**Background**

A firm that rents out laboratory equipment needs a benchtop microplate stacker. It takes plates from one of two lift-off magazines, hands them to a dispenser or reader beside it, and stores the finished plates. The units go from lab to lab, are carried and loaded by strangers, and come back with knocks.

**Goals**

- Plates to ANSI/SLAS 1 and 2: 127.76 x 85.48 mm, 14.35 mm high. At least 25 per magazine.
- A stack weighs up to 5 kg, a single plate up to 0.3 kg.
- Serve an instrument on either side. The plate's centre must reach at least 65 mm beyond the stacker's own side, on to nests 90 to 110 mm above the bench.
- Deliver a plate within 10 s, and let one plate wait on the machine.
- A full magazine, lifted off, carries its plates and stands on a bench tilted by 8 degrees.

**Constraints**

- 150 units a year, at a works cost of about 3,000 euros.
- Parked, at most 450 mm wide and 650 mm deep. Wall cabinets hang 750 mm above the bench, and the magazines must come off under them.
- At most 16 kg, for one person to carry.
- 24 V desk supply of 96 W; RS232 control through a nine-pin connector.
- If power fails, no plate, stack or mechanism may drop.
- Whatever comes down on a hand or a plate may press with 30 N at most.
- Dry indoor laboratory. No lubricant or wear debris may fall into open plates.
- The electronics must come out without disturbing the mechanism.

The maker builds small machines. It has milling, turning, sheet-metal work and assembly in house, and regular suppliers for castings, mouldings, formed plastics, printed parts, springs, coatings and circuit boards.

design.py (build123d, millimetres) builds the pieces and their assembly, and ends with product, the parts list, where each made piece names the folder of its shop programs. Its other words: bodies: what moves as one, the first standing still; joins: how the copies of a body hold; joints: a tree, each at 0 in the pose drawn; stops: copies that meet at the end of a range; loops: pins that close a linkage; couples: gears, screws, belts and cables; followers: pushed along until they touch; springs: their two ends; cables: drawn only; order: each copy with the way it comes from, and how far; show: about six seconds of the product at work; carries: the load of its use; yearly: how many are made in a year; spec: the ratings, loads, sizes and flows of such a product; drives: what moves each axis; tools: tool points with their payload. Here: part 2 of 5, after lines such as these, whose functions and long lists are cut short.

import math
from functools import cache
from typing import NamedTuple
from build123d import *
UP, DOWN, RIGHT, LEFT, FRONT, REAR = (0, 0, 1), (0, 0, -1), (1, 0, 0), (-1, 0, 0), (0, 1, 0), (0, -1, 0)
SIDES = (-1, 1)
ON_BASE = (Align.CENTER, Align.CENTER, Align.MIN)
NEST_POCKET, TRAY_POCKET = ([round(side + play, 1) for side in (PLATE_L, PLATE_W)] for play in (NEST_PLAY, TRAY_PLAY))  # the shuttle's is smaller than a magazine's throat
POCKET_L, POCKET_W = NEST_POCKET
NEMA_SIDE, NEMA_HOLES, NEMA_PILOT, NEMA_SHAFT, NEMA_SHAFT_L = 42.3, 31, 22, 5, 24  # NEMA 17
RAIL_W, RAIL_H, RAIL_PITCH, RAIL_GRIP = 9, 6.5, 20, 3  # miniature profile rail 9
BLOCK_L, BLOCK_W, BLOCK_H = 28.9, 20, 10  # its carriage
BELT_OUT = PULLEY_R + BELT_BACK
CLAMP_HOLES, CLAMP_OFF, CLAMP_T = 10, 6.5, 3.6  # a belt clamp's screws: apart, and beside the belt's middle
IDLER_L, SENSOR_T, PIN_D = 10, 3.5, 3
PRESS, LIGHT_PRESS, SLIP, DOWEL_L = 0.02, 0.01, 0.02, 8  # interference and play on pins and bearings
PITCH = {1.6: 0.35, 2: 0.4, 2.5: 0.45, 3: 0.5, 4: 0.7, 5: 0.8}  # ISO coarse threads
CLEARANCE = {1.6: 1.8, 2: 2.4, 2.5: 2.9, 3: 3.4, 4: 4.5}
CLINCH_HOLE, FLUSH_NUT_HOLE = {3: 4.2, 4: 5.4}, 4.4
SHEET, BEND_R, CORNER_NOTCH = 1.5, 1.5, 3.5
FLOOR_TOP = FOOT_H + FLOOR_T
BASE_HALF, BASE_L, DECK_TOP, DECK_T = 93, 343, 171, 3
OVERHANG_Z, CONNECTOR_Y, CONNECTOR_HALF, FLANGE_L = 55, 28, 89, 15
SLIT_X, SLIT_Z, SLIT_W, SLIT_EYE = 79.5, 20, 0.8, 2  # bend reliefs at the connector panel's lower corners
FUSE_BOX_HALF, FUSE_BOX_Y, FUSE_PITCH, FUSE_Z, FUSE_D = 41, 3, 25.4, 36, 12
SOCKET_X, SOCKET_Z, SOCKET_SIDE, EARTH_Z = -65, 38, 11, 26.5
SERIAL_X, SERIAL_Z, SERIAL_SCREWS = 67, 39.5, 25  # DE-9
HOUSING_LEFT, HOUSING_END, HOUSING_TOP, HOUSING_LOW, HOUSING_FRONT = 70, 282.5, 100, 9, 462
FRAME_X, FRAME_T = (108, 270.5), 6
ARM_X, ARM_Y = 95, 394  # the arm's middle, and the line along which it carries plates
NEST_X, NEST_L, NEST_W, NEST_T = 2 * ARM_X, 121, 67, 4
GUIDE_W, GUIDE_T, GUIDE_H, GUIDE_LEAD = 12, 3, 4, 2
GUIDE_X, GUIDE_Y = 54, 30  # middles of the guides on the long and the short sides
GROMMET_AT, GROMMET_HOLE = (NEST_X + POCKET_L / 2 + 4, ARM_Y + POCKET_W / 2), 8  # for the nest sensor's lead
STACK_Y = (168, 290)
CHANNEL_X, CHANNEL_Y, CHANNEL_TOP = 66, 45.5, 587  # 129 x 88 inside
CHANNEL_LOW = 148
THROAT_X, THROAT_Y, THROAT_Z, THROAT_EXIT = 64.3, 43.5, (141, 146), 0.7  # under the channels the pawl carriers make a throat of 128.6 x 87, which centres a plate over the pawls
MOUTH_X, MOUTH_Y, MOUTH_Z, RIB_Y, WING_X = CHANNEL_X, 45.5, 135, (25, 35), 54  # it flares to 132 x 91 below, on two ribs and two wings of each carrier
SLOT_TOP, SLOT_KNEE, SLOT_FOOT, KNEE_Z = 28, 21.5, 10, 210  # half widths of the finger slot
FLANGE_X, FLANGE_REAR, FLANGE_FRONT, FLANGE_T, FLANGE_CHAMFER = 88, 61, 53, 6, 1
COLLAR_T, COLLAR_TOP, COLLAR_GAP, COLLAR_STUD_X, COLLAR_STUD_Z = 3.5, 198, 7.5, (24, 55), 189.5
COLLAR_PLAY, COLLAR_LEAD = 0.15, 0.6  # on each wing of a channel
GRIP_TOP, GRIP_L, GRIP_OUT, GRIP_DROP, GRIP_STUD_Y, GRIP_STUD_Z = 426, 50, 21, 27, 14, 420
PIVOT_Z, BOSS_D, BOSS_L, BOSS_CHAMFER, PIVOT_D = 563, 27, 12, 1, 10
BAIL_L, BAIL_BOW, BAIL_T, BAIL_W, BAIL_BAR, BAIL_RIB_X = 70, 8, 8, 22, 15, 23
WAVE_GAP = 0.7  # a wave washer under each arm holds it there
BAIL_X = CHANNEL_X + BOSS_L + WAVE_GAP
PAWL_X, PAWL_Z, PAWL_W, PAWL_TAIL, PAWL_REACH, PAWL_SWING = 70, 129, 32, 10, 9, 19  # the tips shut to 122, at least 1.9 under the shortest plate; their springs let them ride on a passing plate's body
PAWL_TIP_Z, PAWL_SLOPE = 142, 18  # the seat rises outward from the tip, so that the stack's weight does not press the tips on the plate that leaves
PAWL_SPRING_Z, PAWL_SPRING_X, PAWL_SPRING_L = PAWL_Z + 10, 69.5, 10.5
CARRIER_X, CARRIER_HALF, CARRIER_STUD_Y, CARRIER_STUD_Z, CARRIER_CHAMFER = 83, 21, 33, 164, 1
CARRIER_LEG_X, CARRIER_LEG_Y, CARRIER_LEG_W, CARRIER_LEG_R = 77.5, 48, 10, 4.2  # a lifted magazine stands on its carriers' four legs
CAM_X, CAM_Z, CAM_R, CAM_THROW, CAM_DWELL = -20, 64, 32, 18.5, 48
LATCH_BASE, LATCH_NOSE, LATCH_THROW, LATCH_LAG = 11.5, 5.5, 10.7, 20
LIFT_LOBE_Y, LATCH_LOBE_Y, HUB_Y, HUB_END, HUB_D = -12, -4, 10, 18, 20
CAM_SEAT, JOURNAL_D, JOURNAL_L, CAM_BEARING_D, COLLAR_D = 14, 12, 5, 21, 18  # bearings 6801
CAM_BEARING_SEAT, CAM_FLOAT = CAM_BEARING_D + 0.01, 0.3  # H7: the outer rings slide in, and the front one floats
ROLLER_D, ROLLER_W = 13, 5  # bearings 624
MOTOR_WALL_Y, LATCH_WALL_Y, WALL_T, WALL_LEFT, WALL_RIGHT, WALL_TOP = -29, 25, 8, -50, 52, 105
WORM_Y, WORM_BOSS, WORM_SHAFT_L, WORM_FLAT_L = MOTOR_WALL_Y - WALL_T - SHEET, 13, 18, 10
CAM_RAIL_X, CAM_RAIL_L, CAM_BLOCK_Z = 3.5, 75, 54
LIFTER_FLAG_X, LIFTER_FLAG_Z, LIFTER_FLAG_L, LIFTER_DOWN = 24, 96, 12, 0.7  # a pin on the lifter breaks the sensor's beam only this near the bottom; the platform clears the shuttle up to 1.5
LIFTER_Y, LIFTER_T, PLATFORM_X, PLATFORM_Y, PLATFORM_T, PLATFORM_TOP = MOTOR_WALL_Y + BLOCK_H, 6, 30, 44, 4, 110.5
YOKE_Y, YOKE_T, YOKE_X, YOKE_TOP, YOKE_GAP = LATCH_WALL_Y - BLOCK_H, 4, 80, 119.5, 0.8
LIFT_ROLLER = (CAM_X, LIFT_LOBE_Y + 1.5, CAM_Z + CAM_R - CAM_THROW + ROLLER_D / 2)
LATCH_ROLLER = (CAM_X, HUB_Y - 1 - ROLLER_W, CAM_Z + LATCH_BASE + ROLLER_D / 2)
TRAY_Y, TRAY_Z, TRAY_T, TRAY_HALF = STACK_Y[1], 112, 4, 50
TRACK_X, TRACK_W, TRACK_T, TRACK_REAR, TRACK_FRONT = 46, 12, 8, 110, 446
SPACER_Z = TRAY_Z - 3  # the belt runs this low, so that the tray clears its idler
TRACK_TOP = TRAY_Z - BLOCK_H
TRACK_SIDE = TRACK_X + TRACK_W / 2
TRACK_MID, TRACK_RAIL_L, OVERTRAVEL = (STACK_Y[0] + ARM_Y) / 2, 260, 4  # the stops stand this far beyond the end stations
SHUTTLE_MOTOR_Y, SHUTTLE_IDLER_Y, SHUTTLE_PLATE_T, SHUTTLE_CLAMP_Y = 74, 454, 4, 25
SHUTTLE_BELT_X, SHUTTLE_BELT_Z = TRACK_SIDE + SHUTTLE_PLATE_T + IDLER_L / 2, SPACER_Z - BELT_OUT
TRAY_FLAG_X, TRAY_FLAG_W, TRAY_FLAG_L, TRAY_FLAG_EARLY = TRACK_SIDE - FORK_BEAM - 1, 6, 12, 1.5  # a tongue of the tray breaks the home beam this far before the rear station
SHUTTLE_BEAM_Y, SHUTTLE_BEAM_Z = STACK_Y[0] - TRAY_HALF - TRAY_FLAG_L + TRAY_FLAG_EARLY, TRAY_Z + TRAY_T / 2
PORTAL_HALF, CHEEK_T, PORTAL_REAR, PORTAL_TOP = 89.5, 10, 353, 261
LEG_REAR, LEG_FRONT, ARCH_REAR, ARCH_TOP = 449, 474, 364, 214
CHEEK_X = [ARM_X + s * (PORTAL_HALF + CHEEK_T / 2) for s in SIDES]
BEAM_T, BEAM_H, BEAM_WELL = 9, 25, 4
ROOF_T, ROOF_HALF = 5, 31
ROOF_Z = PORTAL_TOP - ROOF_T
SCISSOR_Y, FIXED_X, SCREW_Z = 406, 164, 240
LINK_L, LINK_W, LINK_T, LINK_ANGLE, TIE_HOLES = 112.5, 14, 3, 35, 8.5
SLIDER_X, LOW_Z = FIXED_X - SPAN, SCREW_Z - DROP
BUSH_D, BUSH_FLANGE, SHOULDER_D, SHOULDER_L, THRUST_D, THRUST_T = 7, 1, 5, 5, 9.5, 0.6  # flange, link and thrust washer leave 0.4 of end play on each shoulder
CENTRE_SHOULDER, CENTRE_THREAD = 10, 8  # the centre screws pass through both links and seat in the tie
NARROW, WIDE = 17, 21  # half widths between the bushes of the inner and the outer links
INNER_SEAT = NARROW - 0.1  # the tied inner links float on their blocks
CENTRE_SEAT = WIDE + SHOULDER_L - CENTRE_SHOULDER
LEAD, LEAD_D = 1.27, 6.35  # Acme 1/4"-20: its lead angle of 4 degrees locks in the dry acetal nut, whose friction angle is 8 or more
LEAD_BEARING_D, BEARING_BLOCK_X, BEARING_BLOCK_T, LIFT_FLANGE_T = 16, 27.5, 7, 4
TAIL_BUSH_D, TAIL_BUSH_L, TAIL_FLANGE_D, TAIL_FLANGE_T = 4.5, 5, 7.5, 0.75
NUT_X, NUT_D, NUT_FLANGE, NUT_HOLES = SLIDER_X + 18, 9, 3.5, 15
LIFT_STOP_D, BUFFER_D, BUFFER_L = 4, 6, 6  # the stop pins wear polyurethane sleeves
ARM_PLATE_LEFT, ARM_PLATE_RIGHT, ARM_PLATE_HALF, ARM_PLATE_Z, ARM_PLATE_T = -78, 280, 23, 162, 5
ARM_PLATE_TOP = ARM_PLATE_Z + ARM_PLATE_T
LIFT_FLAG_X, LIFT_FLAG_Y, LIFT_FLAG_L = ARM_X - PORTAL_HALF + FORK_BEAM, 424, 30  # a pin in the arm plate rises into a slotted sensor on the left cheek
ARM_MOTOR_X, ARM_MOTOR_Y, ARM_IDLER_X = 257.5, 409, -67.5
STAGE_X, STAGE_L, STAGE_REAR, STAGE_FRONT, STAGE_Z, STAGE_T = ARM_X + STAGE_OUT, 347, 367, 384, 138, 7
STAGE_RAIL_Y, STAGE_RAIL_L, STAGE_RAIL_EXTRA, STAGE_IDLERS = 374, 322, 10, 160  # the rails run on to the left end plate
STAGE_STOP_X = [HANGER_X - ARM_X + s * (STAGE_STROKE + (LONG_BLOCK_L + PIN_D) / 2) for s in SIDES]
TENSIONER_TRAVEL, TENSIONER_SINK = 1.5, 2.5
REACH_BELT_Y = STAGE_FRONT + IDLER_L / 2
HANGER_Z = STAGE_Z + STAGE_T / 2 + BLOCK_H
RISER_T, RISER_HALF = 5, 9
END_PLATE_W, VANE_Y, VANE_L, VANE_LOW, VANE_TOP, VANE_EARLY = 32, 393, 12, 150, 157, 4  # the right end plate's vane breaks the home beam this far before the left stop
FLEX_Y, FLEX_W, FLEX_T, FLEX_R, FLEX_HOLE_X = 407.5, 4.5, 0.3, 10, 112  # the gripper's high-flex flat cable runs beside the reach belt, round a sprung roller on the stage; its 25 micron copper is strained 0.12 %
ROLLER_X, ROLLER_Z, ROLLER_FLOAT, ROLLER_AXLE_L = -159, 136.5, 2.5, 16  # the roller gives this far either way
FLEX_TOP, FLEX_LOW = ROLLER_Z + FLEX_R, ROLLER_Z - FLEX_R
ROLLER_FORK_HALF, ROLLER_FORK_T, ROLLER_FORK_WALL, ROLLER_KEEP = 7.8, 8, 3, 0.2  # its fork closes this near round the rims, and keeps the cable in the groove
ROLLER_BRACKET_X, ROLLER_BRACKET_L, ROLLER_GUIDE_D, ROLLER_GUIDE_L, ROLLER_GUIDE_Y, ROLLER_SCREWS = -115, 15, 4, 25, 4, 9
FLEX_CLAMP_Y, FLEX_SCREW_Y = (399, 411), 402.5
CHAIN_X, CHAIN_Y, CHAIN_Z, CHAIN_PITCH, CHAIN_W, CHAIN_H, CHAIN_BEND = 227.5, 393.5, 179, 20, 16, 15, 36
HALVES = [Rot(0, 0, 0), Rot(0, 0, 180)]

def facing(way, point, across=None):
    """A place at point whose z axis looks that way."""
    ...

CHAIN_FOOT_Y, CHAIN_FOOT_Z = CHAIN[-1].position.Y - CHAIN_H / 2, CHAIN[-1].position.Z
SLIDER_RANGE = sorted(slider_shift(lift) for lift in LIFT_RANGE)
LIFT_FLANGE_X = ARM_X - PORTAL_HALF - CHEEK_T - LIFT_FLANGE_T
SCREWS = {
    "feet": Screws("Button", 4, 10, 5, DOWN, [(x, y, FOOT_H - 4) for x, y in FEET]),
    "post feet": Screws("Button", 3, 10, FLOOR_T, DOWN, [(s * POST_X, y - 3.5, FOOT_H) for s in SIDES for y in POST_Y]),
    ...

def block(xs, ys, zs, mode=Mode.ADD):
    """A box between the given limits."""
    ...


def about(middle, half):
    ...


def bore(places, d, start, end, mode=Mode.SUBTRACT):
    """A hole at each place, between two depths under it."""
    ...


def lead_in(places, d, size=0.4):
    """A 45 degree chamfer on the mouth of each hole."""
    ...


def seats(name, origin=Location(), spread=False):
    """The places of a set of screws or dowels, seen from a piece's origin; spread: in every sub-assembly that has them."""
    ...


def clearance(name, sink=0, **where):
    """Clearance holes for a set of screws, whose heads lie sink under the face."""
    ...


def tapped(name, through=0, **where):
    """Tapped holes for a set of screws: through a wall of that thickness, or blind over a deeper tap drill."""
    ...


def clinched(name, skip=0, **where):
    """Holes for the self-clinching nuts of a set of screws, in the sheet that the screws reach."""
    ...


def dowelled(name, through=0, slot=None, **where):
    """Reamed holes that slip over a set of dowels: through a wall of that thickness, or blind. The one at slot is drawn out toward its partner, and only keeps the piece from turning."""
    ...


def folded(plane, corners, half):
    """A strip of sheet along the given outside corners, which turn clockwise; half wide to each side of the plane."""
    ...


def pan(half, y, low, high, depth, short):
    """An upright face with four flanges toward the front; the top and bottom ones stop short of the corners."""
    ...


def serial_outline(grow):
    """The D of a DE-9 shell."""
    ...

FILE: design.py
def make_connector_panel():
    with BuildPart() as panel:
        add(pan(CONNECTOR_HALF, CONNECTOR_Y, FLOOR_TOP, OVERHANG_Z, FLANGE_L + 1, 18))
        with BuildSketch(Plane.XZ.offset(-CONNECTOR_Y)):
            with Locations((SOCKET_X, SOCKET_Z)):
                Rectangle(SOCKET_SIDE + 0.2, SOCKET_SIDE + 0.2)
            with Locations((SERIAL_X, SERIAL_Z)):
                add(serial_outline(0.4))
                with GridLocations(SERIAL_SCREWS, 1, 2, 1):
                    Circle(3.1 / 2)
            with Locations((0, FUSE_Z)):  # the fuse holders reach through
                RectangleRounded(2 * FUSE_PITCH + 18, 18, 4)
            with Locations(*[(s * SLIT_X, SLIT_Z) for s in SIDES]):
                Circle(SLIT_EYE / 2)
        extrude(amount=-SHEET, mode=Mode.SUBTRACT)
        for s in SIDES:
            block((s * SLIT_X, s * CONNECTOR_HALF), about(CONNECTOR_Y, FLANGE_L + 1), about(SLIT_Z, SLIT_W / 2), Mode.SUBTRACT)
            block((s * (CONNECTOR_HALF - BEND_R - SHEET), s * CONNECTOR_HALF), about(CONNECTOR_Y, FLANGE_L + 1), (FLOOR_TOP, SLIT_Z), Mode.SUBTRACT)
        for name in ("connector panel", "rear panel", "earth"):
            clinched(name)
    return panel.part


def make_fuse_box():
    with BuildPart() as box:
        add(pan(FUSE_BOX_HALF, FUSE_BOX_Y, FLOOR_TOP, OVERHANG_Z, CONNECTOR_Y - FUSE_BOX_Y - 0.5, CORNER_NOTCH))
        bore([facing(REAR, (k * FUSE_PITCH, FUSE_BOX_Y, FUSE_Z)) for k in (-1, 0, 1)], FUSE_D + 0.3, 0, SHEET)
        clinched("fuse box")
    return box.part


def make_housing():
    left = BASE_HALF + 0.3
    with BuildPart() as housing:
        add(folded(Plane.YZ.offset((left + HOUSING_END) / 2), [(BASE_L, HOUSING_LOW), (BASE_L, HOUSING_TOP), (HOUSING_FRONT, HOUSING_TOP)], (HOUSING_END - left) / 2))
        block((HOUSING_LEFT, left), (BASE_L + 5, HOUSING_FRONT), (HOUSING_TOP - SHEET, HOUSING_TOP))  # in front of the base, its top runs on to the shuttle
        with BuildSketch(Plane.XY.offset(HOUSING_TOP)):
            with Locations((CHEEK_X[1], HOUSING_FRONT)):
                RectangleRounded(CHEEK_T + 2, 2 * (HOUSING_FRONT - LEG_REAR + 1), 1)
            with Locations((CHAIN_X, HOUSING_FRONT)):
                RectangleRounded(CHAIN_W + 3, 2 * (HOUSING_FRONT - CHAIN_FOOT_Y + 1.5), 1)
            with Locations(GROMMET_AT):
                Circle(GROMMET_HOLE / 2)
        extrude(amount=-SHEET, mode=Mode.SUBTRACT)
        clearance("housing top")
        clearance("housing face")
        clinched("nest", spread=True)
        clinched("nest sensor", spread=True)
    return housing.part


def make_housing_frame():
    rear, top = BASE_L + SHEET, HOUSING_TOP - SHEET
    with BuildPart() as frame:
        with BuildSketch(Plane.YZ) as outline:
            with Locations(((rear + HOUSING_FRONT) / 2, (FLOOR_TOP + top) / 2)):
                Rectangle(HOUSING_FRONT - rear, top - FLOOR_TOP)
                chamfer(outline.vertices().group_by(Axis.X)[0].sort_by(Axis.Y)[-1], 2)
                RectangleRounded(HOUSING_FRONT - rear - 26, top - FLOOR_TOP - 26, 8, mode=Mode.SUBTRACT)
        extrude(amount=FRAME_T / 2, both=True)
        for name in ("frame feet", "housing top", "housing face"):
            tapped(name, origin=Pos(FRAME_X[0], 0, 0))
    return frame.part


def plate_guides(z, pocket):
    """Eight upstands with lead-ins round a microplate's corners."""
    for turn, along, across in zip(range(0, 360, 90), 2 * (GUIDE_Y, GUIDE_X), 2 * pocket):
        for s in SIDES:
            with BuildSketch(Plane(Rot(0, 0, turn) * Pos(across / 2, s * along, z) * Rot(90, 0, 0))) as section:
                Polygon((0, 0), (GUIDE_T, 0), (GUIDE_T, GUIDE_H), (GUIDE_LEAD, GUIDE_H), (0, GUIDE_H - GUIDE_LEAD), align=None)
            extrude(section.sketch, amount=GUIDE_W / 2 if turn % 180 else GUIDE_W / 3, both=True)


def make_nest():
    with BuildPart() as nest:
        with BuildSketch() as plan:
            Rectangle(NEST_L - 1, NEST_W + 1)
            with GridLocations(2 * GUIDE_X, 1, 2, 1):
                Rectangle(GUIDE_W, POCKET_W + 2 * GUIDE_T)
            with GridLocations(1, 2 * GUIDE_Y, 1, 2):
                Rectangle(POCKET_L + 2 * GUIDE_T, 2 * GUIDE_W / 3)
            fillet([v for v in plan.vertices() if abs(v.X) < POCKET_L / 2 and abs(v.Y) < POCKET_W / 2], 3.2)
        extrude(amount=NEST_T)
        plate_guides(NEST_T, NEST_POCKET)
        clearance("nest", sink=2)
        corners = [Pos(s * 53, t * 28.5, NEST_T) for s, t in ((-1, -1), (1, -1), (-1, 1))]
        bore(corners, CLEARANCE[3], 0, NEST_T)
        lead_in(corners, CLEARANCE[3], 1.3)
        bore([Pos(0, 26, NEST_T)], 10, 0, NEST_T)
    return nest.part


# Magazine: its right half, about the middle of the stack

WING_STUDS = [facing((0, s, 0), (x, s * (CHANNEL_Y - SHEET), COLLAR_STUD_Z)) for s in SIDES for x in COLLAR_STUD_X]  # set screws, put into flush nuts once the channel stands in its collar
WEB_STUD = facing(RIGHT, (CHANNEL_X - SHEET, 0, COLLAR_STUD_Z))
COLLAR_STUDS = [*WING_STUDS, WEB_STUD]
GRIP_STUDS = [facing(RIGHT, (CHANNEL_X - SHEET, s * GRIP_STUD_Y, GRIP_STUD_Z)) for s in SIDES]
CARRIER_STUDS = [facing(RIGHT, (CHANNEL_X - SHEET, s * CARRIER_STUD_Y, CARRIER_STUD_Z)) for s in SIDES]
CLINCH_STUDS = [WEB_STUD, *GRIP_STUDS, *CARRIER_STUDS]
PIVOT_STUD, STUD_L, PIVOT_STUD_L = facing(RIGHT, (CHANNEL_X - SHEET, 0, PIVOT_Z)), 8, 12
NUT_SEAT = SHEET + COLLAR_T  # how far each nut stands from its stud's head


def make_channel():
    with BuildPart() as channel:
        add(folded(Plane.XY.offset((CHANNEL_LOW + CHANNEL_TOP) / 2), [(SLOT_FOOT, CHANNEL_Y), (CHANNEL_X, CHANNEL_Y), (CHANNEL_X, -CHANNEL_Y), (SLOT_FOOT, -CHANNEL_Y)], (CHANNEL_TOP - CHANNEL_LOW) / 2))
        with BuildSketch(Plane.XZ) as wing:
            Polygon((CHANNEL_X + 1, CHANNEL_LOW), (CHANNEL_X + 1, CHANNEL_TOP), (SLOT_TOP, CHANNEL_TOP), (SLOT_KNEE, KNEE_Z), (SLOT_FOOT, COLLAR_TOP), (SLOT_FOOT, CHANNEL_LOW), align=None)
            fillet([v for v in wing.vertices() if v.X < CHANNEL_X], 3)
        extrude(amount=CHANNEL_Y + 1, both=True, mode=Mode.INTERSECT)
        for places, d in ((CLINCH_STUDS, 3), ([PIVOT_STUD], 4), (WING_STUDS, FLUSH_NUT_HOLE)):
            bore(places, d, -SHEET, 0)
    return channel.part


def make_magazine_base():
    top = DECK_TOP + FLANGE_T
    with BuildPart() as base:
        with BuildSketch(Plane.XY.offset(DECK_TOP)):
            with Locations((0, (FLANGE_FRONT - FLANGE_REAR) / 2)):
                RectangleRounded(2 * FLANGE_X, FLANGE_FRONT + FLANGE_REAR, 3)
        extrude(amount=FLANGE_T)
        chamfer(base.edges().group_by(Axis.Z)[-1], FLANGE_CHAMFER)
        with BuildSketch(Plane.XY.offset(top)):
            RectangleRounded(2 * (CHANNEL_X + COLLAR_T), 2 * (CHANNEL_Y + COLLAR_T), 3)
        extrude(amount=COLLAR_TOP - top)
        with BuildSketch(Plane.XY.offset(DECK_TOP)):
            RectangleRounded(2 * CHANNEL_X, 2 * (CHANNEL_Y + COLLAR_PLAY), BEND_R + SHEET)
        extrude(amount=COLLAR_TOP - DECK_TOP, mode=Mode.SUBTRACT)
        chamfer(base.faces().sort_by(Axis.Z)[-1].inner_wires()[0].edges(), COLLAR_LEAD)
        with BuildSketch(Plane.XZ) as gap:
            Polygon((-COLLAR_GAP, top), (COLLAR_GAP, top), (SLOT_FOOT, COLLAR_TOP), (SLOT_KNEE, COLLAR_TOP), (0, KNEE_Z), (-SLOT_KNEE, COLLAR_TOP), (-SLOT_FOOT, COLLAR_TOP), align=None)
            fillet([v for v in gap.vertices() if abs(abs(v.X) - SLOT_FOOT) < 0.1], 3)
            fillet(gap.vertices().group_by(Axis.Y)[0], 2)
        extrude(amount=FLANGE_REAR, both=True, mode=Mode.SUBTRACT)
        bore([half * stud for half in HALVES for stud in COLLAR_STUDS], CLEARANCE[3], -NUT_SEAT, 0)
    return base.part


def make_grip():
    with BuildPart() as grip:
        with BuildSketch(Plane.XZ):
            with BuildLine():
                Polyline((GRIP_OUT - 9, -16), (0, -13), (0, 0), (11, 0), (15, -8))
                ThreePointArc((15, -8), (GRIP_OUT - 2.2, -17), (GRIP_OUT, 1 - GRIP_DROP))
                RadiusArc((GRIP_OUT, 1 - GRIP_DROP), (GRIP_OUT - 2.4, 0.6 - GRIP_DROP), 1.3)
                ThreePointArc((GRIP_OUT - 2.4, 0.6 - GRIP_DROP), (GRIP_OUT - 5.2, -19.5), (GRIP_OUT - 9, -16))
            make_face()
        extrude(amount=GRIP_L / 2, both=True)
        with BuildSketch(Plane.YZ) as front:
            with Locations((0, -GRIP_DROP / 2)):
                Rectangle(GRIP_L - 1, GRIP_DROP + 2)
            fillet(front.vertices().group_by(Axis.Y)[0], 14)
        extrude(amount=GRIP_OUT + 1, mode=Mode.INTERSECT)
        studs = [Pos(-CHANNEL_X, 0, -GRIP_TOP) * stud for stud in GRIP_STUDS]
        bore(studs, CLEARANCE[3], -NUT_SEAT, 0)
        bore(studs, 8.5, -GRIP_OUT - SHEET, -NUT_SEAT)
    return grip.part


def make_pivot_boss():
    """A spacer round the pivot pin; the wave washer holds it against the channel."""
    with BuildPart() as boss:
        with BuildSketch(Plane.XZ):
            Polygon((PIVOT_D / 2 + 0.1, 0), (BOSS_D / 2, 0), (BOSS_D / 2, BOSS_L - BOSS_CHAMFER), (BOSS_D / 2 - BOSS_CHAMFER, BOSS_L), (PIVOT_D / 2 + 0.1, BOSS_L), align=None)
        revolve(axis=Axis.Z)
    return boss.part


PIVOT_L, PIVOT_HEAD_D, PIVOT_HEAD, PIVOT_THREAD, PIVOT_RELIEF = BOSS_L + WAVE_GAP + BAIL_T - 1.9, 14, 2, 12, 1


def make_pivot_pin():
    """It is tightened on its M4 stud against the channel itself, with threadlocker."""
    end = [facing(DOWN, (0, 0, 0))]
    with BuildPart() as pin:
        Cylinder(PIVOT_D / 2, PIVOT_L, align=ON_BASE)
        chamfer(pin.edges().sort_by(Axis.Z)[0], 0.3)
        with Locations((0, 0, PIVOT_L)):
            Cylinder(PIVOT_HEAD_D / 2, PIVOT_HEAD, align=ON_BASE)
        bore(end, CLEARANCE[4], 0, PIVOT_RELIEF)
        bore(end, 4, 0, PIVOT_THREAD)
        bore(end, 4 - PITCH[4], 0, PIVOT_THREAD + 2)
        bore([Pos(s * 3, 0, PIVOT_L + PIVOT_HEAD) for s in SIDES], 2.2, 0, 2.5)  # for a pin spanner
    return pin.part


BAIL_R = (BAIL_X**2 + BAIL_BOW**2) / (2 * BAIL_BOW)
BAIL_RIDGES = [(BAIL_RIB_X, 0.6), (BAIL_X - 2.6, 4.4)]  # finger ridges and end collars: from the middle, half their crest


def make_bail():
    """Hanging straight down from its pivots, which lie on the x axis."""
    centre, half = Pos(0, 0, BAIL_R - BAIL_L - BAIL_BOW), math.degrees(math.asin((BAIL_X + 3) / BAIL_R))
    with BuildPart() as bail:
        with BuildSketch(Plane(centre * Rot(0, half, 0) * facing(RIGHT, (0, 0, -BAIL_R)))):
            Circle(BAIL_BAR / 2)
        revolve(axis=Axis(centre.position, REAR), revolution_arc=2 * half)
        for s in SIDES:
            for x, crest in BAIL_RIDGES:
                ridge = Plane(centre * Rot(0, s * math.degrees(math.asin(x / BAIL_R)), 0) * Pos(0, 0, -BAIL_R))
                with BuildSketch(ridge):
                    Polygon((-crest - 4.5, 0), (crest + 4.5, 0), (crest + 4.5, BAIL_BAR / 2 - 1), (crest, BAIL_W / 2 - 0.3), (-crest, BAIL_W / 2 - 0.3), (-crest - 4.5, BAIL_BAR / 2 - 1), align=None)
                revolve(axis=Axis(ridge.origin, ridge.x_dir))
            for start, thick, width in ((0, 1.6, BAIL_W), (1.6, BAIL_T - 3.2, BAIL_W - 5), (BAIL_T - 1.6, 1.6, BAIL_W)):  # each arm is an I in section
                with BuildSketch(Plane.YZ.offset(s * (BAIL_X + start))):
                    SlotCenterPoint((0, -BAIL_L / 2), (0, 0), width)
                extrude(amount=s * thick)
        eyes = [facing((s, 0, 0), (s * (BAIL_X + BAIL_T), 0, 0)) for s in SIDES]
        bore(eyes, PIVOT_D + 0.4, 0, BAIL_T)
        bore(eyes, PIVOT_HEAD_D + 0.6, 0, 2)
    return bail.part


def make_pawl():
    """About its pin; the stack rests on the sloping seat behind its tip, and the yoke presses its tail inward."""
    high, seat_end = PAWL_TIP_Z - PAWL_Z, CHANNEL_X - PAWL_X
    top = high + (PAWL_REACH + seat_end) * math.tan(math.radians(PAWL_SLOPE))
    with BuildPart() as pawl:
        with BuildSketch(Plane.XZ) as outline:
            Polygon((-PAWL_REACH, high), (-PAWL_REACH, high - 1), (-3.5, 1), (-3.5, -2), (-2, -5), (-2, -PAWL_TAIL - 2), (2, -PAWL_TAIL - 2), (2, -5), (3.5, -2), (3.5, 2), (1, 6), (1, top), (seat_end, top), align=None)
            fillet(outline.vertices().group_by(Axis.Y)[0], 1.99)
            fillet([v for v in outline.vertices() if v.Y in (-5, 1, 6)], 5)
        extrude(amount=PAWL_W / 2, both=True)
        bore([facing(FRONT, (0, PAWL_W / 2, 0))], PIN_D + 0.05, 0, PAWL_W)
        bore([facing(RIGHT, (1, 0, PAWL_SPRING_Z - PAWL_Z))], 5, 0, PAWL_X + 1 - PAWL_SPRING_X)
    return pawl.part


def throat(mouth, narrowest):
    """The way of a plate up through a carrier, as (distance from the stack's middle, z): a long lead-in, a land, and a short lead-in from the channel above."""
    return [(mouth, MOUTH_Z), *[(narrowest, z) for z in THROAT_Z], (narrowest + THROAT_EXIT, CHANNEL_LOW - 0.2)]


RIB, WING = throat(MOUTH_X, THROAT_X), throat(MOUTH_Y, THROAT_Y)


def make_pawl_carrier():
    """Its middle holds the pawl and slides into a keeper; its two legs end level with its toe, outside the shuttle's path; its ribs and wings lead a plate in."""
    low, toe, back, leg = PAWL_Z - 4, PAWL_Z - PAWL_TAIL - 3, PAWL_X + 6.5, CARRIER_LEG_Y - CARRIER_LEG_W
    with BuildPart() as carrier:
        with BuildSketch(Plane.YZ.offset(CHANNEL_X)) as outline:
            Polygon((-CARRIER_HALF, DECK_TOP), (-CARRIER_HALF, low), (-8, low), (-8, toe), (8, toe), (8, low), (CARRIER_HALF, low), (CARRIER_HALF, DECK_TOP), align=None)
            fillet([v for v in outline.vertices() if v.Y < DECK_TOP], 2)
        extrude(amount=CARRIER_X - CHANNEL_X)
        chamfer(carrier.edges().group_by(Axis.X)[-1], CARRIER_CHAMFER)
        with BuildSketch(Plane.YZ.offset(CHANNEL_X)) as legs:
            side = [(CARRIER_HALF, low + 5), (CARRIER_HALF, MOUTH_Z), (leg, MOUTH_Z), (leg, toe), (CARRIER_LEG_Y, toe), (CARRIER_LEG_Y, DECK_TOP)]
            Polygon(*side, *[(-y, z) for y, z in side[::-1]], align=None)
            fillet([v for v in legs.vertices() if v.Y == MOUTH_Z], CARRIER_LEG_R)
            fillet(legs.vertices().group_by(Axis.Y)[0], 1)
        extrude(amount=CARRIER_LEG_X - CHANNEL_X)
        for s in SIDES:
            block((CHANNEL_X, PAWL_X + 2), (s * (leg - CARRIER_LEG_R), s * CARRIER_LEG_Y), (toe, MOUTH_Z), Mode.SUBTRACT)  # each leg is set back with the round of its root
            with BuildSketch(Plane.XZ.offset(-s * sum(RIB_Y) / 2)):
                Polygon(*RIB, (CHANNEL_X, RIB[-1][1]), align=None)
            extrude(amount=(RIB_Y[1] - RIB_Y[0]) / 2, both=True)
            with BuildSketch(Plane.YZ.offset(WING_X)):
                Polygon(*[(s * y, z) for y, z in (*WING, (CARRIER_LEG_Y, WING[-1][1]), (CARRIER_LEG_Y, MOUTH_Z))][::-s], align=None)
            extrude(amount=CHANNEL_X - WING_X, dir=RIGHT)
        for depth, bottom in ((PAWL_X + 2, toe - 6), (back, low - 3)):  # the tail stops on the shallow floor
            with BuildSketch(Plane.YZ.offset(CHANNEL_X)):
                with Locations((0, (bottom + PAWL_TIP_Z + 4) / 2)):
                    RectangleRounded(PAWL_W + 0.5, PAWL_TIP_Z + 4 - bottom, 2)
            extrude(amount=depth - CHANNEL_X, mode=Mode.SUBTRACT)
        bore([facing(FRONT, (PAWL_X, CARRIER_HALF, PAWL_Z))], PIN_D - 0.05, 0, 2 * CARRIER_HALF)
        bore([facing(LEFT, (PAWL_SPRING_X, 0, PAWL_SPRING_Z))], 5, 0, PAWL_SPRING_L)
        bore(CARRIER_STUDS, CLEARANCE[3], -NUT_SEAT, 0)
        bore(CARRIER_STUDS, 9, CHANNEL_X - SHEET - CARRIER_X, -NUT_SEAT)
    return carrier.part


# Cam unit, about the middle of its stack

MOTOR_WALL_SLOT, LATCH_WALL_SLOT = seats("wall dowels")[1::2]  # the dowel under the bearing locates each wall; the far one has the slot

def cam_wall(face, way, depth, slot):
    """An upright of the cam unit, with the seat of a camshaft bearing in the face that looks that way."""
    with BuildPart() as wall:
        with BuildSketch(Plane.XZ.offset(-face)) as outline:
            step = TRACK_TOP - TRACK_T
            Polygon((WALL_LEFT, FLOOR_TOP), (WALL_RIGHT, FLOOR_TOP), (WALL_RIGHT, step), (34, step), (34, WALL_TOP), (-12, WALL_TOP), (WALL_LEFT, 88), align=None)
            fillet([v for v in outline.vertices() if v.Y > FLOOR_TOP and v.X < WALL_RIGHT], 5.2)
            with Locations((2, FLOOR_TOP + 13)):
                SlotOverall(60, 12, mode=Mode.SUBTRACT)
            with Locations((36, 60)):
                SlotOverall(40, 18, rotation=90, mode=Mode.SUBTRACT)
        extrude(amount=WALL_T * way[1])
        seat = [facing(way, (CAM_X, face, CAM_Z))]
        bore(seat, CAM_BEARING_SEAT, 0, depth)
        bore(seat, CAM_BEARING_D - 3, 0, WALL_T)
        lead_in(seat, CAM_BEARING_SEAT)
        tapped("wall feet")
        dowelled("wall dowels", slot=slot)
        tapped("track")
    return wall.part


def make_motor_wall():
    with BuildPart() as wall:
        add(cam_wall(MOTOR_WALL_Y, FRONT, JOURNAL_L, MOTOR_WALL_SLOT))
        bore(seats("cam motor"), 9, -WALL_T, 0)  # room for the heads
        tapped("cam motor plate", through=WALL_T)
        tapped("lifter rail", through=WALL_T)
        tapped("cam sensor", through=WALL_T)
    return wall.part


def make_cam_motor_plate():
    """The motor comes off with it from behind. Its wide holes let the camshaft centre the motor before it is tightened, and it flexes for what is left."""
    with BuildPart() as plate:
        with BuildSketch(Plane.XZ.offset(-WORM_Y)):
            with Locations((CAM_X + 6, CAM_Z + 6)):
                RectangleRounded(72, 56, 4)
            with Locations((CAM_X, CAM_Z)):
                Circle(WORM_BOSS / 2 + 0.5, mode=Mode.SUBTRACT)
        extrude(amount=-SHEET)
        clearance("cam motor")
        bore(seats("cam motor plate"), 5.2, 0, SHEET)
    return plate.part


def make_latch_wall():
    with BuildPart() as wall:
        add(cam_wall(LATCH_WALL_Y, REAR, JOURNAL_L + CAM_FLOAT, LATCH_WALL_SLOT))
        tapped("yoke rail", through=WALL_T)
    return wall.part


SHAFT_START = MOTOR_WALL_Y - JOURNAL_L
CAMSHAFT = [(JOURNAL_D + LIGHT_PRESS, JOURNAL_L), (CAM_SEAT, JOURNAL_L + 0.5), (COLLAR_D, LIFT_LOBE_Y - SHAFT_START), (CAM_SEAT - 0.02, LATCH_WALL_Y - SHAFT_START), (JOURNAL_D + LIGHT_PRESS, LATCH_WALL_Y + JOURNAL_L - SHAFT_START)]  # diameter, up to
WORM_SHAFT, WORM_BORE_L, CAM_PIN_Z = 8, 14, (HUB_Y + HUB_END) / 2 - SHAFT_START
SHAFT_SET_D, SHAFT_SET_Z = 5, 9  # the set screw stands on the middle of the motor's flat, 4.5 from the tip, with threadlocker


def make_camshaft():
    """Along z from the motor's end."""
    with BuildPart() as shaft:
        for (d, end), start in zip(CAMSHAFT, [0] + [end for _, end in CAMSHAFT]):
            with Locations((0, 0, start)):
                Cylinder(d / 2, end - start, align=ON_BASE)
        ends = shaft.edges().filter_by(GeomType.CIRCLE).group_by(Axis.Z)
        chamfer(ends[0] + ends[-1], 0.4)
        bore([facing(DOWN, (0, 0, 0))], WORM_SHAFT, 0, WORM_BORE_L)
        bore([facing(DOWN, (0, 0, 0))], WORM_SHAFT - 0.2, 0, WORM_BORE_L + 1)
        bore([facing(LEFT, (-COLLAR_D / 2, 0, SHAFT_SET_Z))], SHAFT_SET_D, 0, COLLAR_D / 2)
        bore([facing(RIGHT, (COLLAR_D / 2, 0, CAM_PIN_Z))], PIN_D, 0, COLLAR_D)
    return shaft.part


def make_cam():
    """On the camshaft's axis. The eccentric raises the lifter and dwells at the top. The small lobe opens the pawls late in the dwell: one way round a plate comes down, the other way it goes up."""
    with BuildPart() as cam:
        with BuildSketch(Plane.XY.offset(LIFT_LOBE_Y - SHAFT_START)):
            with Locations((0, CAM_THROW)):
                Circle(CAM_R)
            Circle(CAM_DWELL, mode=Mode.INTERSECT)
        extrude(amount=LATCH_LOBE_Y - LIFT_LOBE_Y)
        fillet(cam.edges().filter_by(Axis.Z).group_by(Axis.Y)[-1], 12)
        with BuildSketch(Plane.XY.offset(LATCH_LOBE_Y - SHAFT_START)):
            Circle(LATCH_BASE)
            flank = math.acos((LATCH_BASE - LATCH_NOSE) / LATCH_THROW)
            with Locations(Rot(0, 0, 90 - LATCH_LAG)):
                with Locations((LATCH_THROW, 0)):
                    Circle(LATCH_NOSE)
                Polygon(*[(x + r * math.cos(flank), s * r * math.sin(flank)) for x, r, s in ((0, LATCH_BASE, -1), (LATCH_THROW, LATCH_NOSE, -1), (LATCH_THROW, LATCH_NOSE, 1), (0, LATCH_BASE, 1))], align=None)
        extrude(amount=HUB_Y - LATCH_LOBE_Y)
        top = [Pos(0, 0, HUB_END - SHAFT_START)]
        bore(top, HUB_D, 0, HUB_END - HUB_Y, Mode.ADD)
        bore(top, CAM_SEAT, 0, HUB_END - LIFT_LOBE_Y)
        lead_in([facing(DOWN, (0, 0, LIFT_LOBE_Y - SHAFT_START))], CAM_SEAT, 0.6)
        bore([facing(RIGHT, (HUB_D / 2, 0, CAM_PIN_Z))], PIN_D, 0, HUB_D)
    return cam.part


LIFTER_FLAG = facing(FRONT, (LIFTER_FLAG_X, LIFTER_Y + LIFTER_T, LIFTER_FLAG_Z))


def make_lifter():
    top, left, right = PLATFORM_TOP - PLATFORM_T, CAM_RAIL_X - 11.5, CAM_RAIL_X + 11.5
    with BuildPart() as lifter:
        with BuildSketch(Plane.XZ.offset(-LIFTER_Y)) as outline:
            Polygon((left, CAM_BLOCK_Z - 10), (right, CAM_BLOCK_Z - 10), (right, 78), (28, 88), (28, top), (-28, top), (-28, 78), (left, 78), align=None)
            fillet([v for v in outline.vertices() if v.Y < top], 4.5)
        extrude(amount=-LIFTER_T)
        bore([facing(FRONT, LIFT_ROLLER)], 6.4, 0, LIFT_ROLLER[1] - LIFTER_Y, Mode.ADD)
        clearance("lifter", sink=LIFTER_T)
        tapped("lift roller", through=LIFT_ROLLER[1] - LIFTER_Y)
        tapped("platform")
        bore([LIFTER_FLAG], PIN_D - PRESS, 0, LIFTER_T)
    return lifter.part


def make_platform():
    with BuildPart() as platform:
        with BuildSketch(Plane.XY.offset(PLATFORM_TOP)):
            RectangleRounded(2 * PLATFORM_X, 2 * PLATFORM_Y, 5)
        extrude(amount=-PLATFORM_T)
        clearance("platform")
    return platform.part


def make_yoke():
    """Its two hard-anodised 45 degree ramps stand just clear under the pawls' tails, and bear on them with their whole width."""
    low, high, left, right = 76, 88, *about(CAM_RAIL_X, 12.2)
    ramp = PAWL_Z - PAWL_TAIL - (2 + YOKE_GAP) * math.sqrt(2)
    horn = [(YOKE_X, low), (YOKE_X, YOKE_TOP), (PAWL_X + YOKE_TOP - ramp, YOKE_TOP), (PAWL_X - 2, ramp - 2), (PAWL_X - 2, high)]
    with BuildPart() as yoke:
        with BuildSketch(Plane.XZ.offset(-YOKE_Y)) as outline:
            Polygon((left, low), (left, CAM_BLOCK_Z - 10), (right, CAM_BLOCK_Z - 10), (right, low), *horn, *[(-x, z) for x, z in horn[::-1]], align=None)
            fillet([v for v in outline.vertices() if v.Y <= high], 3.5)
        extrude(amount=YOKE_T)
        bore([facing(FRONT, (CAM_X, YOKE_Y, LATCH_ROLLER[2]))], 6.4, 0, YOKE_Y - LATCH_ROLLER[1] - ROLLER_W, Mode.ADD)
        clearance("yoke", sink=0.5)
        tapped("latch roller", through=YOKE_Y - LATCH_ROLLER[1] - ROLLER_W)
    return yoke.part


# Shuttle

TRACK_STOPS = [Pos(TRACK_X, y + s * (OVERTRAVEL + (BLOCK_L + PIN_D) / 2), TRACK_TOP) for y, s in ((STACK_Y[0], -1), (ARM_Y, 1))]


def make_track():
    with BuildPart() as track:
        block(about(TRACK_X, TRACK_W / 2), (TRACK_REAR, TRACK_FRONT), (TRACK_TOP - TRACK_T, TRACK_TOP))
        clearance("track", sink=TRACK_T, spread=True)
        tapped("track rail", through=TRACK_T)
        tapped("track ends", through=TRACK_W)
        bore(TRACK_STOPS, PIN_D - PRESS, 0, TRACK_T)
    return track.part


def make_tray():
    with BuildPart() as tray:
        with BuildSketch(Plane.XY.offset(TRAY_Z)) as plan:
            RectangleRounded(TRAY_POCKET[0] + 2 * GUIDE_T, 2 * TRAY_HALF, 4)
            with Locations((TRAY_FLAG_X, -TRAY_HALF)):
                Rectangle(TRAY_FLAG_W, 2 * TRAY_FLAG_L)
            fillet([v for v in plan.vertices() if v.Y == -TRAY_HALF and abs(v.X - TRAY_FLAG_X) < TRAY_FLAG_W], 3.2)
            RectangleRounded(2 * PLATFORM_X + 3, 2 * PLATFORM_Y + 3, 6, mode=Mode.SUBTRACT)
            with Locations((-47, 0)):
                SlotOverall(60, 16, rotation=90, mode=Mode.SUBTRACT)
        extrude(amount=TRAY_T)
        plate_guides(TRAY_Z + TRAY_T, TRAY_POCKET)
        clearance("tray", sink=0.5)
        clearance("tray clamp", sink=0.5)
    return tray.part


def make_tray_spacer():
    """It lies between the tray and the belt's clamp."""
    with BuildPart() as spacer:
        with BuildSketch(Plane.XY.offset(SPACER_Z)):
            with Locations((SHUTTLE_BELT_X - CLAMP_OFF / 2, SHUTTLE_CLAMP_Y)):
                RectangleRounded(CLAMP_OFF + 7.5, CLAMP_HOLES + 8, 1.5)
        extrude(amount=TRAY_Z - SPACER_Z)
        clearance("tray clamp")
    return spacer.part


def make_shuttle_plate():
    """It carries the motor, and in front of it the home sensor."""
    rear, step, front = SHUTTLE_MOTOR_Y - 22, SHUTTLE_BEAM_Y + 4, TRACK_REAR + 23
    (low, top), (under, over) = about(SHUTTLE_BELT_Z, 22), about(TRACK_TOP - TRACK_T / 2 + 1, 7)
    with BuildPart() as plate:
        with BuildSketch(Plane.YZ.offset(TRACK_SIDE)) as outline:
            Polygon((rear, low), (SHUTTLE_MOTOR_Y + 22, low), (SHUTTLE_MOTOR_Y + 22, under), (front, under), (front, over), (step, over), (step, top), (rear, top), align=None)
            fillet(outline.vertices(), 3.5)
        extrude(amount=SHUTTLE_PLATE_T)
        bore([facing(LEFT, (TRACK_SIDE, SHUTTLE_MOTOR_Y, SHUTTLE_BELT_Z))], NEMA_PILOT + 0.2, 0, SHUTTLE_PLATE_T)
        clearance("shuttle motor")
        clearance("track ends")
        tapped("shuttle sensor", through=SHUTTLE_PLATE_T)
    return plate.part


def make_idler_post():
    """It carries the track's front end; the idler slides in its slot to tension the belt."""
    rear, front, head = TRACK_FRONT - 23, SHUTTLE_IDLER_Y + 10, TRACK_TOP - TRACK_T - 6
    with BuildPart() as post:
        with BuildSketch(Plane.YZ.offset(TRACK_SIDE)) as outline:
            Polygon((rear, FLOOR_TOP), (front, FLOOR_TOP), (front, SPACER_Z), (TRACK_FRONT, SPACER_Z), (TRACK_FRONT - 8, TRACK_TOP + 2), (rear, TRACK_TOP + 2), align=None)
            fillet([v for v in outline.vertices() if v.Y > FLOOR_TOP], 6)
            with Locations((SHUTTLE_IDLER_Y, SHUTTLE_BELT_Z)):
                SlotCenterToCenter(4, CLEARANCE[4], mode=Mode.SUBTRACT)
            with Locations(((rear + front) / 2, (FLOOR_TOP + head) / 2 + 3)):
                SlotOverall(60, 24, rotation=90, mode=Mode.SUBTRACT)
        extrude(amount=2 * SHUTTLE_PLATE_T)
        block((TRACK_SIDE + SHUTTLE_PLATE_T, YOKE_X), (rear, front), (head, TRAY_Z), Mode.SUBTRACT)
        clearance("track ends")
        tapped("idler post")
    return post.part


# Portal and scissor

LIFT_STOPS = [facing(DOWN, (SLIDER_X + end + s * (BLOCK_L + BUFFER_D) / 2, SCISSOR_Y + 8, ROOF_Z)) for end, s in zip(SLIDER_RANGE, SIDES)]
CHEEK_SLOT = seats("flange dowels", Pos(CHEEK_X[0], 0, 0))[1]  # for the front dowel of the lift motor's flange


def make_cheek():
    notch = about(SCISSOR_Y, ROOF_HALF + 3.5)
    with BuildPart() as cheek:
        with BuildSketch(Plane.YZ) as outline:
            Polygon((LEG_REAR, FLOOR_TOP), (LEG_FRONT, FLOOR_TOP), (LEG_FRONT, ARCH_TOP + 10), (notch[1], ROOF_Z), (notch[0], ROOF_Z), (notch[0], PORTAL_TOP), (PORTAL_REAR, PORTAL_TOP), (PORTAL_REAR, DECK_TOP), (ARCH_REAR, DECK_TOP), (ARCH_REAR, ARCH_TOP), (LEG_REAR, ARCH_TOP), align=None)
            fillet([v for v in outline.vertices() if v.Y == ARCH_TOP], 8)
            fillet([v for v in outline.vertices() if (v.X, v.Y) == (notch[0], ROOF_Z)], 3.2)
            with Locations((SCISSOR_Y, SCREW_Z)):
                Circle(9, mode=Mode.SUBTRACT)
        extrude(amount=CHEEK_T / 2, both=True)
        left = Pos(CHEEK_X[0], 0, 0)
        clearance("beam left", origin=left)
        tapped("lift flange", through=CHEEK_T, origin=left)
        tapped("lift sensor", through=CHEEK_T, origin=left)
        tapped("roof", origin=left)
        tapped("cheek feet", origin=left)
        dowelled("cheek dowels", origin=left)
        dowelled("roof dowels", origin=left)
        dowelled("flange dowels", through=CHEEK_T, slot=CHEEK_SLOT, origin=left)
    return cheek.part


def make_beam():
    top = DECK_TOP + BEAM_H
    with BuildPart() as beam:
        block(about(ARM_X, PORTAL_HALF), (PORTAL_REAR, PORTAL_REAR + BEAM_T), (DECK_TOP, top))
        eye = [facing(REAR, (142, PORTAL_REAR, top - 8.5))]
        bore(eye, 8, 0, BEAM_T)
        bore(eye, 12, 0, 3)
        spare = [facing(REAR, (169, PORTAL_REAR, top - 6))]
        bore(spare, 3.2, 0, BEAM_T)
        lead_in(spare, 3.2, 0.5)
        lead_in(eye, 12, 0.25)
        wells = [Pos(x, PORTAL_REAR + BEAM_T / 2, top) for x in (*[x for x, _, _ in SCREWS["deck tongue"].points], 100, 158.5)]
        bore(wells, 6.5, 0, BEAM_WELL)
        bore(wells, CLEARANCE[3], 0, BEAM_H)
        tapped("beam left")
        tapped("beam right")
    return beam.part


def make_roof():
    with BuildPart() as roof:
        block(about(ARM_X, PORTAL_HALF + CHEEK_T), about(SCISSOR_Y, ROOF_HALF), (ROOF_Z, PORTAL_TOP))
        for name in ("roof", "fixed pivot", "bearing block"):
            clearance(name)
        tapped("top rail", through=ROOF_T)
        bore(LIFT_STOPS, LIFT_STOP_D - PRESS, 0, ROOF_T)
        bore(seats("roof dowels") + seats("bearing dowels"), PIN_D - PRESS, 0, ROOF_T)
    return roof.part


def pivot_holes(x, y, z, half):
    """An M4 thread for a shoulder screw in each side of a block."""
    places = [facing((0, s, 0), (x, y + s * half, z)) for s in SIDES]
    bore(places, 4, 0, 7.2)
    bore(places, 4 - PITCH[4], 0, 8.6)


def make_fixed_pivot():
    left = FIXED_X - 11
    with BuildPart() as pivot:
        with BuildSketch(Plane.YZ.offset(left)) as section:
            with Locations((SCISSOR_Y, SCREW_Z + 0.5)):
                Rectangle(2 * WIDE, 15)
            with Locations((SCISSOR_Y, (SCREW_Z + ROOF_Z) / 2)):
                Rectangle(2 * WIDE - 10, ROOF_Z - SCREW_Z)
            fillet([v for v in section.vertices() if SCREW_Z < v.Y < ROOF_Z and abs(v.X - SCISSOR_Y) < WIDE], 4.2)
        extrude(amount=2 * (FIXED_X - left))
        pivot_holes(FIXED_X, SCISSOR_Y, SCREW_Z, WIDE)
        tapped("fixed pivot")
        bore([facing(LEFT, (left, SCISSOR_Y, SCREW_Z))], TAIL_BUSH_D, 0, 2 * (FIXED_X - left))
        lead_in([facing(LEFT, (left, SCISSOR_Y, SCREW_Z))], TAIL_BUSH_D)
    return pivot.part


def make_bearing_block():
    """The arm's weight pulls the lead screw to the right: its nut bears on the 625 bearing, and this on the lip behind it."""
    with BuildPart() as holder:
        block((BEARING_BLOCK_X, BEARING_BLOCK_X + BEARING_BLOCK_T), about(SCISSOR_Y, NARROW), (SCREW_Z - 11.5, ROOF_Z))
        seat = [facing(LEFT, (BEARING_BLOCK_X, SCISSOR_Y, SCREW_Z))]
        bore(seat, LEAD_BEARING_D - LIGHT_PRESS, 0, 5)
        bore(seat, LEAD_BEARING_D - 2, 0, BEARING_BLOCK_T)
        lead_in(seat, LEAD_BEARING_D - LIGHT_PRESS)
        tapped("bearing block")
        dowelled("bearing dowels")
    return holder.part


def make_lift_flange():
    with BuildPart() as flange:
        with BuildSketch(Plane.YZ.offset(LIFT_FLANGE_X)):
            with Locations((SCISSOR_Y, SCREW_Z + 8)):
                RectangleRounded(68, 60, 4)
            with Locations((SCISSOR_Y, SCREW_Z)):
                Circle(NEMA_PILOT / 2 + 0.1, mode=Mode.SUBTRACT)
        extrude(amount=LIFT_FLANGE_T)
        clearance("lift motor")
        clearance("lift flange")
        tapped("lift plug", through=LIFT_FLANGE_T)
        bore(seats("flange dowels"), PIN_D - PRESS, 0, LIFT_FLANGE_T)
    return flange.part


def make_slider():
    """The arm's weight holds it against the lead nut's flange, whose two long screws only slide in it.

    If the arm meets a hand or a plate on its way down, the nut backs off alone, so the arm presses with its own weight at most."""
    left = SLIDER_X - 14
    with BuildPart() as slider:
        block((left, NUT_X), about(SCISSOR_Y, INNER_SEAT), (SCREW_Z - 9, ROOF_Z - BLOCK_H))
        face = [facing(RIGHT, (NUT_X, SCISSOR_Y, SCREW_Z))]
        bore(face, LEAD_D + 1, 0, NUT_X - left)
        bore(face, NUT_D + 0.5, 0, 9)
        lead_in(face, NUT_D + 0.5)
        bore(seats("nut"), CLEARANCE[3], NUT_FLANGE, NUT_FLANGE + NUT_X - left)
        pivot_holes(SLIDER_X, SCISSOR_Y, SCREW_Z, INNER_SEAT)
        clearance("slider", sink=ROOF_Z - BLOCK_H - SCREW_Z + 9)
    return slider.part


def make_saddle():
    seat = ARM_PLATE_TOP + BLOCK_H
    with BuildPart() as saddle:
        block(about(SLIDER_X, 9.5), about(SCISSOR_Y, WIDE), (LOW_Z - 5, seat + 5.5))
        block(about(SLIDER_X, 9.5), about(SCISSOR_Y, BLOCK_W / 2 + 0.3), (LOW_Z - 5, seat), Mode.SUBTRACT)
        pivot_holes(SLIDER_X, SCISSOR_Y, LOW_Z, WIDE)
        clearance("saddle")
    return saddle.part


def make_low_pivot():
    with BuildPart() as pivot:
        block(about(FIXED_X, 10), about(SCISSOR_Y, INNER_SEAT), (ARM_PLATE_TOP, LOW_Z + 6))
        pivot_holes(FIXED_X, SCISSOR_Y, LOW_Z, INNER_SEAT)
        block(about(FIXED_X, 10), about(FLEX_Y, 4.5), (ARM_PLATE_TOP, ARM_PLATE_TOP + 2), Mode.SUBTRACT)  # the flat cable and the home sensor's lead lie in here
        tapped("low pivot")
    return pivot.part


def scissor_link(middle):
    """Along x, its outer face toward +y; middle: the hole for the centre pivot."""
    with BuildPart() as link:
        with BuildSketch(Plane.XZ):
            SlotCenterToCenter(LINK_L, LINK_W)
            with GridLocations(LINK_L, 1, 2, 1):
                Circle(BUSH_D / 2, mode=Mode.SUBTRACT)
            Circle(middle / 2, mode=Mode.SUBTRACT)
        extrude(amount=-LINK_T)
        clearance("tie front", origin=Pos(0, NARROW + BUSH_FLANGE, 0))
    return link.part


def make_outer_link():
    return scissor_link(BUSH_D)


def make_inner_link():
    return scissor_link(SHOULDER_D)


def make_tie():
    with BuildPart() as tie:
        Box(2 * TIE_HOLES + 8, 2 * (NARROW + BUSH_FLANGE), 9)
        centres = [facing((0, s, 0), (0, s * CENTRE_SEAT, 0)) for s in SIDES]
        bore(centres, SHOULDER_D, CENTRE_SEAT - NARROW - BUSH_FLANGE, 0)
        bore(centres, 4, 0, CENTRE_THREAD + 2 * PITCH[4])
        bore(centres, 4 - PITCH[4], 0, CENTRE_THREAD + 4 * PITCH[4])
        tapped("tie rear")
        tapped("tie front")
    return tie.part


# Arm

STAGE_STOPS = [Pos(x, STAGE_RAIL_Y, STAGE_Z + STAGE_T / 2) for x in STAGE_STOP_X]
LIFT_FLAG = Pos(LIFT_FLAG_X, LIFT_FLAG_Y, ARM_PLATE_Z)


def make_arm_plate():
    with BuildPart() as plate:
        with BuildSketch(Plane.XY.offset(ARM_PLATE_Z)):
            with Locations(((ARM_PLATE_LEFT + ARM_PLATE_RIGHT) / 2, ARM_MOTOR_Y)):
                RectangleRounded(ARM_PLATE_RIGHT - ARM_PLATE_LEFT, 2 * ARM_PLATE_HALF, 1)
            with Locations((ARM_MOTOR_X, ARM_MOTOR_Y)):
                Circle(NEMA_PILOT / 2 + 0.1, mode=Mode.SUBTRACT)
            with Locations((ARM_IDLER_X, ARM_MOTOR_Y)):  # the idler slides here to tension the belt
                SlotCenterToCenter(4, CLEARANCE[4], mode=Mode.SUBTRACT)
            with Locations((FLEX_HOLE_X, FLEX_Y)):  # the flat cable comes up between the runs of the belt
                Circle(BUSH_D / 2, mode=Mode.SUBTRACT)
        extrude(amount=ARM_PLATE_T)
        lead_in([Pos(FLEX_HOLE_X, FLEX_Y, ARM_PLATE_TOP)], BUSH_D)
        clearance("arm motor", sink=1)
        for name in ("low pivot", "hanger", "chain bracket"):
            clearance(name)
        tapped("low rail", through=ARM_PLATE_T)
        tapped("arm sensor", through=ARM_PLATE_T)
        bore([LIFT_FLAG], PIN_D - PRESS, -ARM_PLATE_T, 0)
    return plate.part


def make_hanger():
    """It hangs the stage's upper carriage under the arm plate, and anchors the reach belt and the flat cable."""
    rear, front, pad, nose = STAGE_RAIL_Y - BLOCK_W / 2 - 1.2, REACH_BELT_Y + CLAMP_OFF + 4.5, FLEX_TOP, 1.5
    with BuildPart() as hanger:
        block(about(ARM_X, 19), (rear, front), (HANGER_Z, ARM_PLATE_Z))
        block(about(ARM_X, RISER_HALF), (STAGE_RAIL_Y + BLOCK_W / 2 + 0.5, FLEX_CLAMP_Y[0] - 0.3), (STAGE_Z + BELT_OUT, HANGER_Z))
        block(about(ARM_X, RISER_HALF), (REACH_BELT_Y, FLEX_CLAMP_Y[1]), (pad, HANGER_Z))
        with BuildSketch(Plane((ARM_X, 0, HANGER_Z))):  # its nose reaches under the arm belt
            Polygon((-19, front), (19, front), (RISER_HALF, FLEX_CLAMP_Y[1]), (-RISER_HALF, FLEX_CLAMP_Y[1]), align=None)
        extrude(amount=nose)
        block(about(ARM_X, RISER_HALF), about(FLEX_Y, FLEX_W / 2 + 0.4), (pad, pad + FLEX_T - 0.05), Mode.SUBTRACT)
        clearance("hanger block", sink=6)
        clearance("anchor", sink=10)
        tapped("hanger", through=ARM_PLATE_Z - HANGER_Z)
        tapped("arm cable", through=HANGER_Z + nose - pad)
    return hanger.part


@cache
def make_cable_clamp():
    """About its screws; it presses the flat cable into a groove that is a little too shallow."""
    with BuildPart() as clamp:
        with BuildSketch():
            with Locations((0, sum(FLEX_CLAMP_Y) / 2 - FLEX_SCREW_Y)):
                RectangleRounded(17, FLEX_CLAMP_Y[1] - FLEX_CLAMP_Y[0], 1.5)
            with GridLocations(CLAMP_HOLES, 1, 2, 1):
                Circle(CLEARANCE[3] / 2, mode=Mode.SUBTRACT)
        extrude(amount=SHEET)
    return clamp.part


CABLE_ROLLER_L, CABLE_ROLLER_D, CABLE_ROLLER_HUB, CABLE_ROLLER_BORE = 2 * (ROLLER_FORK_HALF - ROLLER_FORK_WALL) - 0.4, 2 * FLEX_R + 2, 6, PIN_D + 0.1
CABLE_GROOVE = about(CABLE_ROLLER_L / 2, FLEX_W / 2 + 0.5)
CABLE_HUB_L = CABLE_GROOVE[0] - 1
ROLLER_FORK_END = ROLLER_BRACKET_X - ROLLER_BRACKET_L / 2 - ROLLER_FLOAT
ROLLER_SEAT_X = ROLLER_BRACKET_X + ROLLER_BRACKET_L / 2 + ROLLER_FLOAT - ROLLER_GUIDE_L
ROLLER_GUIDES = [facing(RIGHT, (ROLLER_SEAT_X, FLEX_Y + s * ROLLER_GUIDE_Y, ROLLER_Z)) for s in SIDES]
ROLLER_AXLE = facing(FRONT, (ROLLER_X, FLEX_Y, ROLLER_Z))


def make_cable_roller():
    """It turns on a pin in its fork, in front of the stage's left idler."""
    inside, hub, rim = CABLE_ROLLER_BORE / 2, CABLE_ROLLER_HUB / 2, CABLE_ROLLER_D / 2
    half = [(inside, 0), (hub, 0), (hub, CABLE_HUB_L), (rim, CABLE_HUB_L), (rim, CABLE_GROOVE[0]), (FLEX_R, CABLE_GROOVE[0])]
    return turned(*half, *[(r, CABLE_ROLLER_L - z) for r, z in half[::-1]])


def make_roller_fork():
    """A closed frame round the cable roller. It slides on two shoulder screws, whose springs keep 2 N in the cable."""
    window = CABLE_ROLLER_D / 2 + ROLLER_KEEP
    with BuildPart() as fork:
        block((ROLLER_X - window - ROLLER_FORK_WALL, ROLLER_FORK_END), about(FLEX_Y, ROLLER_FORK_HALF), about(ROLLER_Z, ROLLER_FORK_T / 2))
        with BuildSketch(Plane((ROLLER_X, FLEX_Y, ROLLER_Z))):
            RectangleRounded(2 * window, 2 * (ROLLER_FORK_HALF - ROLLER_FORK_WALL), 1.6)
        extrude(amount=ROLLER_FORK_T, both=True, mode=Mode.SUBTRACT)
        bore([ROLLER_AXLE], PIN_D - PRESS, -ROLLER_FORK_HALF, ROLLER_FORK_HALF)
        bore(ROLLER_GUIDES, 6, ROLLER_SEAT_X - ROLLER_FORK_END, 0)
        bore(ROLLER_GUIDES, 3, 0, 7)
        bore(ROLLER_GUIDES, 3 - PITCH[3], 0, 8)
    return fork.part


def make_roller_bracket():
    """Its neck reaches between the runs of the reach belt; its head is the bearing of the fork's guides."""
    (rear, front), (low, top), neck = about(FLEX_Y, ROLLER_FORK_HALF), about(ROLLER_Z, ROLLER_FORK_T / 2), STAGE_Z - RISER_T / 2
    with BuildPart() as bracket:
        with BuildSketch(Plane.YZ.offset(ROLLER_BRACKET_X)) as outline:
            Polygon((STAGE_FRONT, neck), (rear, neck), (rear, low), (front, low), (front, top), (STAGE_FRONT, top), align=None)
            fillet([v for v in outline.vertices() if abs(v.X - rear) < 0.1 and v.Y == neck], 1.6)
        extrude(amount=ROLLER_BRACKET_L / 2, both=True)
        bore(ROLLER_GUIDES, ROLLER_GUIDE_D + 0.1, -ROLLER_GUIDE_L, 0)
        tapped("roller bracket")
    return bracket.part


def make_stage_bar():
    with BuildPart() as bar:
        block(about(0, STAGE_L / 2), (STAGE_REAR, STAGE_FRONT), about(STAGE_Z, STAGE_T / 2))
        tapped("upper rail", through=STAGE_T)
        tapped("lower rail", through=STAGE_T)
        tapped("stage idler")
        with BuildSketch(Plane.XZ.offset(-STAGE_FRONT)):  # the right idler slides here to tension the reach belt
            with Locations((STAGE_IDLERS, STAGE_Z)):
                SlotCenterToCenter(TENSIONER_TRAVEL, CLEARANCE[4])
        extrude(amount=STAGE_FRONT - STAGE_REAR, mode=Mode.SUBTRACT)
        block(about(STAGE_IDLERS, 5), (STAGE_REAR, STAGE_REAR + TENSIONER_SINK), about(STAGE_Z, STAGE_T), Mode.SUBTRACT)
        tapped("stage left")
        tapped("stage right")
        clearance("riser", sink=3)
        clearance("roller bracket", sink=3)
        bore(STAGE_STOPS, PIN_D - PRESS, 0, STAGE_T)
    return bar.part


def make_end_plate():
    with BuildPart() as plate:
        with BuildSketch(Plane.YZ):
            with Locations((STAGE_REAR + END_PLATE_W / 2, STAGE_Z)):
                RectangleRounded(END_PLATE_W, STAGE_T + 2 * RAIL_H, 2)
        extrude(amount=SHEET)
        clearance("stage right", origin=Pos(STAGE_L / 2, 0, 0))
    return plate.part


def make_vane_plate():
    """The stage's right end plate. Its vane is the only thing on the stage that reaches the home sensor."""
    face, neck = VANE_Y + SHEET / 2, STAGE_FRONT - 2
    with BuildPart() as plate:
        add(make_end_plate())
        block((0, SHEET), (neck, face - BEND_R - SHEET), (STAGE_Z, VANE_TOP))
        add(folded(Plane.XY.offset((VANE_LOW + VANE_TOP) / 2), [(SHEET - VANE_L, face), (SHEET, face), (SHEET, neck)], (VANE_TOP - VANE_LOW) / 2))
    return plate.part
